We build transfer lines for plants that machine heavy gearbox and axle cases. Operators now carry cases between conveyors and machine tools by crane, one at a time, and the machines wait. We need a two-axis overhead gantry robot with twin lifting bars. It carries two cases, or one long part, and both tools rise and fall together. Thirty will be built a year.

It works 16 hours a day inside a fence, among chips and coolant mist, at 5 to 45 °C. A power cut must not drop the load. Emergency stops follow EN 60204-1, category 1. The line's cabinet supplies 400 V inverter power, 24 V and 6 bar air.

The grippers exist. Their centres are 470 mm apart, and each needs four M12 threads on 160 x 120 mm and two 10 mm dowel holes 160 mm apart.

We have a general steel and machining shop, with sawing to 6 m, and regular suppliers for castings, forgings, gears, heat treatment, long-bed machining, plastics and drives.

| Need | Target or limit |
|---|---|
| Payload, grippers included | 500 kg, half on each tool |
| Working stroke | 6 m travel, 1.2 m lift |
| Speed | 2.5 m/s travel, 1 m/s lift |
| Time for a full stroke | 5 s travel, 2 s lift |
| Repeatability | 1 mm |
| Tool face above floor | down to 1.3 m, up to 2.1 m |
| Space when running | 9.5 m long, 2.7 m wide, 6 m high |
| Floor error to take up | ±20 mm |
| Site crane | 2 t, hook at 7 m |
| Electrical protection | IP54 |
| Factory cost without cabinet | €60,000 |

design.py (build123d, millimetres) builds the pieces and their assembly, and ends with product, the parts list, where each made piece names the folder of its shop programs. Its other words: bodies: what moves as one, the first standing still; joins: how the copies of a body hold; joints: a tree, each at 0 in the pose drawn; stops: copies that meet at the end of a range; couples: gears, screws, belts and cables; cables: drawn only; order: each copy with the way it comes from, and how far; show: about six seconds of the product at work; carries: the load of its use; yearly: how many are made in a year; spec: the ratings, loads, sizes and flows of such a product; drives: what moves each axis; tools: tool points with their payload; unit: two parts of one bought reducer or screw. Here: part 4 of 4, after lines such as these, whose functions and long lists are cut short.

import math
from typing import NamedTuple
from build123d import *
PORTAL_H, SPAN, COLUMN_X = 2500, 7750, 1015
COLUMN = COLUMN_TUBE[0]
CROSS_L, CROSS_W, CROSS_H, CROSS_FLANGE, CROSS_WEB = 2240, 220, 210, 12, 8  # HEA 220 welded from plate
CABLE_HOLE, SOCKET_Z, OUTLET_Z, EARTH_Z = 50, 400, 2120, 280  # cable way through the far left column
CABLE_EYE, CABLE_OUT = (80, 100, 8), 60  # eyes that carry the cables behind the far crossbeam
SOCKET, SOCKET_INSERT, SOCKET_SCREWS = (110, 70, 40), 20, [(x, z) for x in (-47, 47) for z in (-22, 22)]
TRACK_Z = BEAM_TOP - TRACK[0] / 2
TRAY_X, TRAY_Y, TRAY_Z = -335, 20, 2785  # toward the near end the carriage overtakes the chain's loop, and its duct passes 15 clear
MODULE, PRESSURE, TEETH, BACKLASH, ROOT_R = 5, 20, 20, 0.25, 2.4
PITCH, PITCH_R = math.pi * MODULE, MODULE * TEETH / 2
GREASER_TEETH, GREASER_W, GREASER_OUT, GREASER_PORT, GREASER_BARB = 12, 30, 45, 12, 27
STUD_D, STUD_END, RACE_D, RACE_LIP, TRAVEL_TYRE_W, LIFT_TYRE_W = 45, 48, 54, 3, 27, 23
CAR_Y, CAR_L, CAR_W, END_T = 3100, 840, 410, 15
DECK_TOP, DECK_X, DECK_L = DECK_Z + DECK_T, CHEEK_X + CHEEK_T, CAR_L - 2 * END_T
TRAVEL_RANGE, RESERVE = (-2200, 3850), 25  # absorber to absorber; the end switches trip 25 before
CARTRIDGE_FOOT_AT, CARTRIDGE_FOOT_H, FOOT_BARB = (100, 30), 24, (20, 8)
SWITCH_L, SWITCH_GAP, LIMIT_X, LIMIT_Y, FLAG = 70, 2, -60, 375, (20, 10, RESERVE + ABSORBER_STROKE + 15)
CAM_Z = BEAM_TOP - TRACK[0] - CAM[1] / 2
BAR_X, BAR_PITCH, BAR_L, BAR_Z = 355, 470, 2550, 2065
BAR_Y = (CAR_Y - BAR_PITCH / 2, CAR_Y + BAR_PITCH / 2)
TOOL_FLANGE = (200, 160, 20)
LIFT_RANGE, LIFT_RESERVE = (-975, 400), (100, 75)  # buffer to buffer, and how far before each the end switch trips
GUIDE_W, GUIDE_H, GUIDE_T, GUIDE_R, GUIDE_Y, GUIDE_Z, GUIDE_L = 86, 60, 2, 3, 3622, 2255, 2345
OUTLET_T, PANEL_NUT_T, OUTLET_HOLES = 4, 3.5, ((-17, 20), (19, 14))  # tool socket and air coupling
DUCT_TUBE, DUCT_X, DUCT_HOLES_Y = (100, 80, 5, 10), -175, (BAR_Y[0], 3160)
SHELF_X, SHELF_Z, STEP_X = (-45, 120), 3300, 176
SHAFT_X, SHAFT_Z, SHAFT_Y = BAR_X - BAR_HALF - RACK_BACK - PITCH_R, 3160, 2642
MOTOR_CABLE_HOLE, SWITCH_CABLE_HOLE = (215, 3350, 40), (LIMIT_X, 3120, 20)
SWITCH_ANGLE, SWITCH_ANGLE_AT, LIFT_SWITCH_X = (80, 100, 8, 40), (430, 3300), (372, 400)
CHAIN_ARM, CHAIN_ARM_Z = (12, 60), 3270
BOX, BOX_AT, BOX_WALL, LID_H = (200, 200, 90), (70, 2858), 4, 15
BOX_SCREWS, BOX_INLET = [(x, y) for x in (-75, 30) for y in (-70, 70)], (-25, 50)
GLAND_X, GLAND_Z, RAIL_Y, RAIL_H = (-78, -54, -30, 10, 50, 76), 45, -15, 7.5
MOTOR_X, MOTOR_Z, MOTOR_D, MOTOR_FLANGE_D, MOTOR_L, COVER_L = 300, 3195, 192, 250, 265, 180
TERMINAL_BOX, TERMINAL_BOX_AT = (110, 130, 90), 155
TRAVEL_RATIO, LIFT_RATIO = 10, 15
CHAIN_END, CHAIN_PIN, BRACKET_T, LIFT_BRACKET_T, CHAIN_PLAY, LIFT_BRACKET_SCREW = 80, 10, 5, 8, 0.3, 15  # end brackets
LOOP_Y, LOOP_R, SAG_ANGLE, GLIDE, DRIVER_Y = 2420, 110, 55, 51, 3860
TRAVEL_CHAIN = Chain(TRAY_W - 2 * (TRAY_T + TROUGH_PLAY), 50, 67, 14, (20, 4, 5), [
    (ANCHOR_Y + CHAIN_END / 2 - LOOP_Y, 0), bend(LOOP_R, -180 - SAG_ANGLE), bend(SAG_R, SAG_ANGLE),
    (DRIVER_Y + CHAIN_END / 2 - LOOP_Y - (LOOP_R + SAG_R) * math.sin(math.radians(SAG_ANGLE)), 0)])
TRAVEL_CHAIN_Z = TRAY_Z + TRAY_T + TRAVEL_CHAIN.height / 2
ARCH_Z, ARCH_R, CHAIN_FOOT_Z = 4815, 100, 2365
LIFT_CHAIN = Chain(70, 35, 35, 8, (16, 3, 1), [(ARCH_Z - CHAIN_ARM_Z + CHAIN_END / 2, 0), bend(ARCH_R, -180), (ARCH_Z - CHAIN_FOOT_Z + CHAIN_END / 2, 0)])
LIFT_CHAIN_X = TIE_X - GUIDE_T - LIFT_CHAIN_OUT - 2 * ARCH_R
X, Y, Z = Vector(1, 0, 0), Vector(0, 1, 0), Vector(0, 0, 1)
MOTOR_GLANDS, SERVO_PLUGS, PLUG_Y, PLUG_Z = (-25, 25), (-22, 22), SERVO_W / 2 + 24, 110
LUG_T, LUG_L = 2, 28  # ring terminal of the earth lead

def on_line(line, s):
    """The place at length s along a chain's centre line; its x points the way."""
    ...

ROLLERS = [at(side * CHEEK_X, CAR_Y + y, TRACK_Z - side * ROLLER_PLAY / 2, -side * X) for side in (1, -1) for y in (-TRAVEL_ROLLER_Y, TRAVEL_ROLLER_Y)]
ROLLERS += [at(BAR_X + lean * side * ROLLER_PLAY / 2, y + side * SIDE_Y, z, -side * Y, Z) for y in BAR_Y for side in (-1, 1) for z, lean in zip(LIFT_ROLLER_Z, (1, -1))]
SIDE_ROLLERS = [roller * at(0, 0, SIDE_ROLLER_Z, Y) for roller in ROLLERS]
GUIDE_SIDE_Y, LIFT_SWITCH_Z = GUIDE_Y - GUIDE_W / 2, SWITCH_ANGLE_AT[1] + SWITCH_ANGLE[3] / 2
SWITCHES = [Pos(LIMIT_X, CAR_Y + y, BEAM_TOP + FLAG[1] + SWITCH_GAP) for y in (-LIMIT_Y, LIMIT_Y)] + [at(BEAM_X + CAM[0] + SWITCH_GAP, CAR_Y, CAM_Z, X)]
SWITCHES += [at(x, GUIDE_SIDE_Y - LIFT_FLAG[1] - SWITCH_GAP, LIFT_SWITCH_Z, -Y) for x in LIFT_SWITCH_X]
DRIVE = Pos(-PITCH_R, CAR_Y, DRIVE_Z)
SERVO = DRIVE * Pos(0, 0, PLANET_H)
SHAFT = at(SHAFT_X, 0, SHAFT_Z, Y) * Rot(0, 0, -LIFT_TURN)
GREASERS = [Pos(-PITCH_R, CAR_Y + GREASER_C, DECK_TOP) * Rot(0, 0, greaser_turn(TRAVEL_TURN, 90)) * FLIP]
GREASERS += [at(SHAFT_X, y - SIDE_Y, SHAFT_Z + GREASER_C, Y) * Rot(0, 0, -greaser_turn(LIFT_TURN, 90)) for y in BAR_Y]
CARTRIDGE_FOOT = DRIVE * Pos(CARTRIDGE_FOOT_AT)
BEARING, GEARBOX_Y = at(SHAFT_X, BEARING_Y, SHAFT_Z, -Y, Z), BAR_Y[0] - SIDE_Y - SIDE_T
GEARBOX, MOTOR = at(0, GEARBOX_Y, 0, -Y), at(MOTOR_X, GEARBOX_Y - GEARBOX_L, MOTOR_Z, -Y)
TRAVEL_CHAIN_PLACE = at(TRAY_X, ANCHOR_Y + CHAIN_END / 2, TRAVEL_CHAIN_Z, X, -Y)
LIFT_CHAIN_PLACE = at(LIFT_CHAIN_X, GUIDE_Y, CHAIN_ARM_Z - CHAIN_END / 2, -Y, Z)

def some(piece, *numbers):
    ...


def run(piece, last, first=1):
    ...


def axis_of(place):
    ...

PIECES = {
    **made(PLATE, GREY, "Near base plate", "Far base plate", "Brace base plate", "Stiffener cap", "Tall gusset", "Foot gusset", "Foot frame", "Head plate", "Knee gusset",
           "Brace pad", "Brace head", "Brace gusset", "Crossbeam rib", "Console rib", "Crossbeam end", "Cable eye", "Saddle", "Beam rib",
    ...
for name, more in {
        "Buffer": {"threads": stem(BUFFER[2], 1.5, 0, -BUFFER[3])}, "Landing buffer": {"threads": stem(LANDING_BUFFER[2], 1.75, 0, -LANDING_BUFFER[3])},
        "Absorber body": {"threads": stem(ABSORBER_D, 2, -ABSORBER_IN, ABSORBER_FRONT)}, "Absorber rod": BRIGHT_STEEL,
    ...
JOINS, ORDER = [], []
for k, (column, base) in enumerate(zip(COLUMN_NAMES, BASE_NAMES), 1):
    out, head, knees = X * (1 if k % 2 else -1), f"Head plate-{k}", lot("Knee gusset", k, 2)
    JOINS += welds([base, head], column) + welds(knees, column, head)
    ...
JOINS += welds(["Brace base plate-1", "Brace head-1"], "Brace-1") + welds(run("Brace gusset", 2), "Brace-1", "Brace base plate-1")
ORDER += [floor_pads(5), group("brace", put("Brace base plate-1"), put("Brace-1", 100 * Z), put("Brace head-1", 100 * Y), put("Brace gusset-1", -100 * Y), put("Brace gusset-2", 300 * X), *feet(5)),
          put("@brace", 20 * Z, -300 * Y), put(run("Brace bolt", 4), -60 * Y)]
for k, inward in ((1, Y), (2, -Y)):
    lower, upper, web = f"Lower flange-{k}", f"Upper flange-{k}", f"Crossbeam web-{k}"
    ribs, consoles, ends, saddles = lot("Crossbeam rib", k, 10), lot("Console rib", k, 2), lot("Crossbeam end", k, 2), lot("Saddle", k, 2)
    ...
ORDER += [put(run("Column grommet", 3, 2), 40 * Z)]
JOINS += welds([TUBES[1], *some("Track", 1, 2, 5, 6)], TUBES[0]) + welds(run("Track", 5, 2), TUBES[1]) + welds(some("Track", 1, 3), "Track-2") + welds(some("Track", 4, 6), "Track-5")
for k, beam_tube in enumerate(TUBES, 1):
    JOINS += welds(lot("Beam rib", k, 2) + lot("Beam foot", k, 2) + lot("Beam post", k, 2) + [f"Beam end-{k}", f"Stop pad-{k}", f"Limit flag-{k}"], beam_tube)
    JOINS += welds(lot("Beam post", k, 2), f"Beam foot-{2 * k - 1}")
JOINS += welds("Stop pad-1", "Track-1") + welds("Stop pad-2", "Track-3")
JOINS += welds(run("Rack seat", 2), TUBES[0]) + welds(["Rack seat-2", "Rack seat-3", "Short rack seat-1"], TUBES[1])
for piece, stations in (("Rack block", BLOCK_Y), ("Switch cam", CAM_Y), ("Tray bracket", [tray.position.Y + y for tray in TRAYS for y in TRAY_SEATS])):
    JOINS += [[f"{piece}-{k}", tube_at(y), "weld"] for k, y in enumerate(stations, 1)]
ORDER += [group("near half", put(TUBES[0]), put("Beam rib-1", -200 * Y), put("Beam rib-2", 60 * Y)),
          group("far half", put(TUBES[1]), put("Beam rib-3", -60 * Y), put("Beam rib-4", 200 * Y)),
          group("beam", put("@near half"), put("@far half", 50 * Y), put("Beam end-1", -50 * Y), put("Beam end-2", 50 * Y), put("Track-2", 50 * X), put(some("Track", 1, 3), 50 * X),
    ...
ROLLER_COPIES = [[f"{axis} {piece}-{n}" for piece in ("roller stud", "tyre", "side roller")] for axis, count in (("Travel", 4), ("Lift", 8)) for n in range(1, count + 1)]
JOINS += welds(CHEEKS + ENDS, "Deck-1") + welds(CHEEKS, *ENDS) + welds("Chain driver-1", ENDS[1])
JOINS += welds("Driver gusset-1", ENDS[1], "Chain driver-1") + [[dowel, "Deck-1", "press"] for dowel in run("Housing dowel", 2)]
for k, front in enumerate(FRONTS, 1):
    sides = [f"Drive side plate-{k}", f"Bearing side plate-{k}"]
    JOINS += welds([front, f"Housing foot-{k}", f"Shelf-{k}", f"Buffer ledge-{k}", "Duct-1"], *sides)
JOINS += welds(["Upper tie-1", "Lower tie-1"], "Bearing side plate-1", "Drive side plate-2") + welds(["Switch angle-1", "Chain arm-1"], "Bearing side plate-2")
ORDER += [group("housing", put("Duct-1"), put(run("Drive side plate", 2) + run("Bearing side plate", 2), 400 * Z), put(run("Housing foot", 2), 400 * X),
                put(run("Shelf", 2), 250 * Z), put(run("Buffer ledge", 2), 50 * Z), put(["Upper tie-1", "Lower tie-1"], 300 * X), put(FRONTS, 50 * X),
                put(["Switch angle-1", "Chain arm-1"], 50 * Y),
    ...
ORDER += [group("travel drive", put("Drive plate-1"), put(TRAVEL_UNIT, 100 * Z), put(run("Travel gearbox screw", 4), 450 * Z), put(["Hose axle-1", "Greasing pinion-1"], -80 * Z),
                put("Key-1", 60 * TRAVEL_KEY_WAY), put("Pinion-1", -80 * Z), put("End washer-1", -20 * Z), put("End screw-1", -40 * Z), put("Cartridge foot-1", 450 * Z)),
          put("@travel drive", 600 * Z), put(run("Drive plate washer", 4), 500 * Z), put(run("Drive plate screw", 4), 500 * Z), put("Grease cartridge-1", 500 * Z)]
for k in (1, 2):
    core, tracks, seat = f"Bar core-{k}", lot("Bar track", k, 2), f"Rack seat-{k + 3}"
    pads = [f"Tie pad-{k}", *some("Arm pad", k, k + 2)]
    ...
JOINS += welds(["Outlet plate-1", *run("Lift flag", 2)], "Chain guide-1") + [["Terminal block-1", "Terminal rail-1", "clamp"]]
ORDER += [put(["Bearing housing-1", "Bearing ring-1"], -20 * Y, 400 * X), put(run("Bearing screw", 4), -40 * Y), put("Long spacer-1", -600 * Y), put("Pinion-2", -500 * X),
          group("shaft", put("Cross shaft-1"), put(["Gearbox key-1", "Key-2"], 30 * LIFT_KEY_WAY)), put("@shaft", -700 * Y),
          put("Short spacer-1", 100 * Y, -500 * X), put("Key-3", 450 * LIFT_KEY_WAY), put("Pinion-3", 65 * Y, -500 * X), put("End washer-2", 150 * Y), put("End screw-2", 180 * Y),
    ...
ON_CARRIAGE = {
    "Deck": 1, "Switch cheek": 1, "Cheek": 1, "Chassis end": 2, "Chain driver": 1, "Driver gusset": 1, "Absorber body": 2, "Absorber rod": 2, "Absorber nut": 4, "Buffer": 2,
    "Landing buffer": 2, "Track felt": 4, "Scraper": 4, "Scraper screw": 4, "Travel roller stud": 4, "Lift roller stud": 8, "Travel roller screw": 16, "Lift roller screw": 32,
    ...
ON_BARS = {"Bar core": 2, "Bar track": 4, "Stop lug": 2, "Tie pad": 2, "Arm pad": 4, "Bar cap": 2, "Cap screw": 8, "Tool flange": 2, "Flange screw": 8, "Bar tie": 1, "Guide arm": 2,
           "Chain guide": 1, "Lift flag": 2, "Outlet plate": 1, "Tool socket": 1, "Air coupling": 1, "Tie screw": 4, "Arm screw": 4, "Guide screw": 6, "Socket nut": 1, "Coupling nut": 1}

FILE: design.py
PER_MM = -math.degrees(1 / PITCH_R)


def hinge(name, place):
    return {"name": name, "type": "hinge", "on": "carriage", "moves": name, "at": list(place.position), "axis": list(axis_of(place))}


def route(body, corners, r, shift=(0, 0, 0)):
    """Points and directions of a cable along a line with its corners rounded to r; shift is its place in the bundle, and turns with it."""
    corners, shift = [Vector(c) for c in corners], Vector(shift)
    ways = [(b - a).normalized() for a, b in zip(corners, corners[1:])]
    points = [(corners[0] + shift, ways[0])]
    for corner, before, after in zip(corners[1:], ways, ways[1:]):
        turn = before.get_angle(after)
        reach = r * math.tan(math.radians(turn / 2))
        points.append((corner - before * reach + shift, before))
        shift = shift.rotate(Axis((0, 0, 0), before.cross(after)), turn)
        points.append((corner + after * reach + shift, after))
    points.append((corners[-1] + shift, ways[-1]))
    points = [b for a, b in zip([None] + points, points) if a is None or (a[0] - b[0]).length > 1]
    return [[body, [round(v, 2) for v in point], [round(v, 4) for v in way]] for point, way in points]


def in_chain(chain, place, across, stations):
    """A cable's points in an energy chain; stations are (body, length along the chain)."""
    planes = [(body, Plane(place * on_line(chain.line, s) * Pos(0, 0, across))) for body, s in stations]
    return [[body, [round(v, 2) for v in plane.origin], [round(v, 4) for v in plane.x_dir]] for body, plane in planes]


BUNDLE = [(-12.5, 7.5), (-1, -14.5), (-7.5, -4), (0, 9), (13, 7.5), (7, -4.5)]  # each line's place among the six


def feed(k):
    """The k-th line from the base socket up the column, into the open end of the tray and through the travel chain."""
    face, behind = SPAN + COLUMN / 2 - SOCKET_INSERT, SPAN + CROSS_W / 2 + CABLE_OUT
    straight, loop, sag, _ = (length for length, _ in TRAVEL_CHAIN.line)
    rise = route("frame", [(-COLUMN_X, face, SOCKET_Z), (-COLUMN_X, SPAN, SOCKET_Z), (-COLUMN_X, SPAN, OUTLET_Z), (-COLUMN_X, behind, OUTLET_Z), (-COLUMN_X, behind, PORTAL_H - 100),
                           (TRAY_X, behind, PORTAL_H - 100), (TRAY_X, behind, TRAVEL_CHAIN_Z - 3), (TRAY_X, behind - 200, TRAVEL_CHAIN_Z - 3)], 60, (BUNDLE[k][0], 0, BUNDLE[k][1]))
    stations = [("frame", -1200), *[("carriage", straight + loop * n / 4) for n in range(5)], ("carriage", straight + loop + sag)]
    return rise + in_chain(TRAVEL_CHAIN, TRAVEL_CHAIN_PLACE, lane(k) - TRAY_X, stations)


def lane(k):
    return TRAY_X + 18 * (k - 2.5)


def to_duct(k, x, z, hole, *onward, r=42):
    """From the travel chain's moving end through the duct and up out of one of its holes."""
    end, top, mid = DRIVER_Y + CHAIN_END / 2, TRAVEL_CHAIN_Z + GLIDE, DECK_TOP + DUCT_TUBE[1] / 2 + z
    return route("carriage", [(lane(k), end, top), (lane(k), end + 70, top), (DUCT_X + x, end + 70, mid), (DUCT_X + x, hole, mid), (DUCT_X + x, hole, DECK_TOP + 140), *onward], r)


def to_tool(across):
    rise, arch, fall = (length for length, _ in LIFT_CHAIN.line)
    stations = [*[("bars", rise + arch * n / 2) for n in range(3)], ("bars", rise + arch + fall), ("bars", rise + arch + fall + CHAIN_FOOT_Z - CHAIN_END / 2 - GUIDE_Z - 4)]
    return in_chain(LIFT_CHAIN, LIFT_CHAIN_PLACE, -across, stations)


def from_box(k, *onward, r=15):
    """From the terminals out through the k-th gland."""
    x, z = BOX_AT[0] + GLAND_X[k], SHELF_Z + GLAND_Z
    return route("carriage", [(x, BOX_AT[1] + RAIL_Y + 23, z), (x, onward[0], z), *onward[1:]], r)


def cable(d, points, finish="black rubber"):
    return {"d": d, "finish": finish, "through": points}


def to_lift_motor(k, side, r):
    y, (x, z, _), gland_x = BAR_Y[0] + 78, MOTOR_CABLE_HOLE, MOTOR_X + side * MOTOR_GLANDS[1]
    gland_y = MOTOR.position.Y - TERMINAL_BOX_AT + TERMINAL_BOX[1] / 2 + 25
    return to_duct(k, 6 * side - 5, -10, BAR_Y[0] + 7 * side, (-60, y, 3250), (x + 7 * side, y, 3250), (x + 7 * side, y, z), (x + 7 * side, GEARBOX_Y - 40, z),
                   (gland_x, gland_y + 50, z), (gland_x, gland_y, z), r=r)


def to_servo(k, side, r):
    x, y = SERVO_PLUGS[side > 0] - PITCH_R, CAR_Y + PLUG_Y
    return to_duct(k, 9 * side, 12, DUCT_HOLES_Y[1], (x, y + 12 + 10 * side, 3190 - 10 * side), (x, y, 3230), (x, y, SERVO.position.Z + PLUG_Z), r=r)


INLET = (BOX_AT[0] + BOX_INLET[0], BOX_AT[1] + BOX_INLET[1])
LOW_Z, SWITCH_TOP = SWITCH_CABLE_HOLE[1], SWITCHES[0].position.Z + SWITCH_L
BARB, NIPPLE = (CARTRIDGE_FOOT * Pos(0, *FOOT_BARB)).position, (GREASERS[0] * Pos(0, 0, -GREASER_BARB)).position
TOOL_Y, AIR_Y = (GUIDE_Y + y for y, _ in OUTLET_HOLES)
# Supply, all from the control cabinet through the base socket; the stop circuit there ramps both drives down, drops both brakes and cuts the inverters (stop category 1).
#   lift inverter, 400 V, 25 A rated and 50 A peak, 24 V 3 A for the brake and 0.5 A for the fan: 4 x 4 + 2 x 1 + 2 x 0.75 mm2, d 15, to the lift motor's terminal box
#   travel inverter, 400 V, 17 A rated and 30 A peak, and 24 V 1 A for the brake: 4 x 2.5 + 2 x 1 mm2, d 12, to the servo's power plug
#   encoder inputs of the two inverters, 12 V 0.2 A: one screened cable each, d 8
#   control supply, 24 V 6 A, earth, five switch inputs and the tool's ten signals: 18 x 0.75 mm2, d 13, to the terminals of the junction box
#   (four bridged terminals each for 24 V and 0 V, one for each other core, six spare)
#   from those terminals: a 3-core lead, d 4.5, to each switch, and 12 x 0.75 mm2, d 11, to the tool socket
#   compressed air, 6 bar: a hose, d 8, to the tool's coupling
#   earth: 10 mm2, d 6, from the socket to its own screw in the column; the fourth core of each motor cable earths that motor and, through it, the carriage
# The breakers of the inverters and the 6 A fuse of the control supply are in the cabinet.
# Each cable is tied to a comb on the chains' end brackets and clipped along its way; ties, combs and clips are left out
CABLES = [
    cable(6, route("frame", [(-COLUMN_X, SPAN + COLUMN / 2 + 4.5, z) for z in (EARTH_Z + LUG_L, SOCKET_Z - SOCKET[1] / 2)], 0), "green rubber"),
    cable(15, feed(3) + to_lift_motor(3, -1, 46)),
    cable(8, feed(4) + to_lift_motor(4, 1, 46)),
    cable(12, feed(2) + to_servo(2, -1, 37)),
    cable(8, feed(1) + to_servo(1, 1, 25)),
    cable(13, feed(5) + to_duct(5, 13, -10, BAR_Y[0], (-80, INLET[1], 3200), (*INLET, 3200), (*INLET, SHELF_Z + GLAND_Z), (INLET[0], BOX_AT[1] + RAIL_Y + 23, SHELF_Z + GLAND_Z), r=40), "grey rubber"),
    cable(8, feed(0) + route("carriage", [(lane(0), DRIVER_Y + CHAIN_END / 2, TRAVEL_CHAIN_Z + GLIDE), (lane(0), DRIVER_Y + 110, TRAVEL_CHAIN_Z + GLIDE), (lane(0), DRIVER_Y + 110, LOW_Z),
                                          (LIFT_CHAIN_X, AIR_Y, LOW_Z), (LIFT_CHAIN_X, AIR_Y, CHAIN_ARM_Z)], 40) + to_tool(AIR_Y - GUIDE_Y), "dark blue rubber"),
    cable(11, from_box(3, 3540, (BOX_AT[0] + GLAND_X[3], 3540, LOW_Z + 30), (LIFT_CHAIN_X, TOOL_Y, LOW_Z + 30), (LIFT_CHAIN_X, TOOL_Y, CHAIN_ARM_Z), r=34) + to_tool(TOOL_Y - GUIDE_Y)),
    cable(4.5, from_box(0, 3005, (LIMIT_X, 3005, LOW_Z), (LIMIT_X, CAR_Y - LIMIT_Y, LOW_Z), (LIMIT_X, CAR_Y - LIMIT_Y, SWITCH_TOP))),
    cable(4.5, from_box(1, 3012, (100, 3012, LOW_Z), (100, 3200, LOW_Z), (LIMIT_X, 3200, LOW_Z), (LIMIT_X, CAR_Y + LIMIT_Y, LOW_Z), (LIMIT_X, CAR_Y + LIMIT_Y, SWITCH_TOP))),
    cable(4.5, from_box(2, 3005, (130, CAR_Y, 3060), (260, CAR_Y, 3060), (260, CAR_Y, CAM_Z), (SWITCHES[2].position.X + SWITCH_L, CAR_Y, CAM_Z))),
    *[cable(4.5, from_box(k, y, (x, y, LIFT_SWITCH_Z), (x, SWITCHES[3].position.Y - SWITCH_L, LIFT_SWITCH_Z))) for k, x, y in zip((4, 5), LIFT_SWITCH_X, (3480, 3470))],
    cable(6, route("carriage", [BARB, (BARB.X, NIPPLE.Y, BARB.Z), (NIPPLE.X + 50, NIPPLE.Y, NIPPLE.Z + 40), NIPPLE + 40 * Z, NIPPLE], 20), "clear")]  # grease for the travel rack

product = {
    "name": "Two-axis gantry robot with twin lifting bars",
    "yearly": 30,
    "pieces": PIECES,
    "bodies": {
        "frame": ["Column-1"],
        "carriage": [copy for piece, count in ON_CARRIAGE.items() for copy in run(piece, count)] + run("Chain screw", 4, 3) + run("Chain arm screw", 2) + ["Travel chain bracket-2", "Travel chain-1", "Lift chain bracket-1"],
        "bars": [copy for piece, count in ON_BARS.items() for copy in run(piece, count)] + run("Rack", 5, 4) + run("Rack seat", 5, 4) + run("Rack screw", 44, 29) + ["Lift chain-1", "Lift chain bracket-2"],
        "travel pinion": ["Pinion-1", "Key-1", "End washer-1", "End screw-1", "Travel output shaft-1"],
        "travel rotor": ["Travel rotor-1"],
        "lift shaft": ["Cross shaft-1", "Lift hollow shaft-1", *run("Pinion", 3, 2), *run("Key", 3, 2), "Gearbox key-1", "Long spacer-1", "Short spacer-1", "End washer-2", "End screw-2",
                       "Bearing ring-1", "Bearing set screw-1"],
        "lift rotor": ["Lift rotor-1"],
        **{f"greaser {k}": [f"Greasing pinion-{k}"] for k in (1, 2, 3)},
        **{f"side roller {k}": [unit[2]] for k, unit in enumerate(ROLLER_COPIES, 1)},
        **{f"roller {k}": [unit[1]] for k, unit in enumerate(ROLLER_COPIES, 1)}},
    "joins": JOINS,
    "joints": [
        {"name": "travel", "type": "slide", "on": "frame", "moves": "carriage", "at": [0, CAR_Y, TRACK_Z], "axis": [0, 1, 0], "range": list(TRAVEL_RANGE)},
        {"name": "lift", "type": "slide", "on": "carriage", "moves": "bars", "at": [BAR_X, CAR_Y, SHAFT_Z], "axis": [0, 0, 1], "range": list(LIFT_RANGE)},
        hinge("travel pinion", DRIVE), hinge("travel rotor", SERVO), hinge("lift shaft", SHAFT * Pos(0, 0, CAR_Y)), hinge("lift rotor", MOTOR),
        *[hinge(f"greaser {k}", place * Pos(0, 0, GREASER_OUT)) for k, place in enumerate(GREASERS, 1)],
        *[hinge(f"roller {k}", place * Pos(0, 0, STUD_END - LIFT_TYRE_W / 2)) for k, place in enumerate(ROLLERS, 1)],
        *[hinge(f"side roller {k}", place) for k, place in enumerate(SIDE_ROLLERS, 1)]],
    "stops": [
        {"joint": "travel", "at": TRAVEL_RANGE[0], "between": ["Absorber rod-1", "Stop block-1"]}, {"joint": "travel", "at": TRAVEL_RANGE[1], "between": ["Absorber rod-2", "Stop block-2"]},
        {"joint": "lift", "at": LIFT_RANGE[0], "between": ["Stop lug-1", "Landing buffer-1"]}, {"joint": "lift", "at": LIFT_RANGE[1], "between": ["Bar tie-1", "Buffer-1"]}],
    "couples": [
        {"follows": "travel pinion", "drive": "travel", "ratio": PER_MM, "between": ["Pinion-1", "Rack-2"]},
        {"follows": "lift shaft", "drive": "lift", "ratio": PER_MM, "between": ["Pinion-2", "Rack-4"]},
        {"follows": "travel rotor", "drive": "travel pinion", "ratio": TRAVEL_RATIO, "between": ["Travel rotor-1", "Travel output shaft-1"], "unit": True},
        {"follows": "lift rotor", "drive": "lift shaft", "ratio": LIFT_RATIO, "between": ["Lift rotor-1", "Lift hollow shaft-1"], "unit": True},
        *[{"follows": f"greaser {k}", "drive": "travel pinion" if k == 1 else "lift shaft", "ratio": (1 if k == 1 else -1) * TEETH / GREASER_TEETH,
           "between": [f"Greasing pinion-{k}", f"Pinion-{k}"]} for k in (1, 2, 3)],
        *[{"follows": f"roller {k}", "drive": "travel", "friction": True, "between": [track, f"Travel tyre-{k}"]} for k, track in enumerate(some("Track", 2, 2, 5, 5), 1)],
        *[{"follows": f"roller {k + 4}", "drive": "lift", "friction": True, "between": [f"Lift tyre-{k}", f"Bar track-{(k + 1) // 2}"]} for k in range(1, 9)]],
    # Motor torque x ratio x 0.95, over the pinion's 50 mm radius
    "drives": [{"joint": "travel", "by": ["Travel stator-1", "Travel rotor-1"], "rated": 3040, "peak": 5320, "speed": 2500, "brake": True},
               {"joint": "lift", "by": ["Lift stator-1", "Lift rotor-1"], "rated": 11400, "peak": 22800, "speed": 1000, "brake": True}],
    # The flanges share the 500 kg, and the gripper is part of it
    "tools": [{"on": f"Tool flange-{k}", "at": [BAR_X, y, BAR_Z - TOOL_FLANGE[2]], "payload_kg": 250} for k, y in enumerate(BAR_Y, 1)],
    "carries": [{"on": run("Tool flange", 2), "newtons": 4900}],
    "cables": CABLES,
    "order": ORDER,
    "show": [{"move": {"travel": -1100, "lift": -700}, "seconds": 1.8}, {"move": {"lift": 100}, "seconds": 1.4},
             {"move": {"travel": 2000}, "seconds": 2.9}, {"move": {"lift": -600}, "seconds": 1.3}],
    "spec": {"grams": 3000000, "volts": 400, "ip": 54},
}
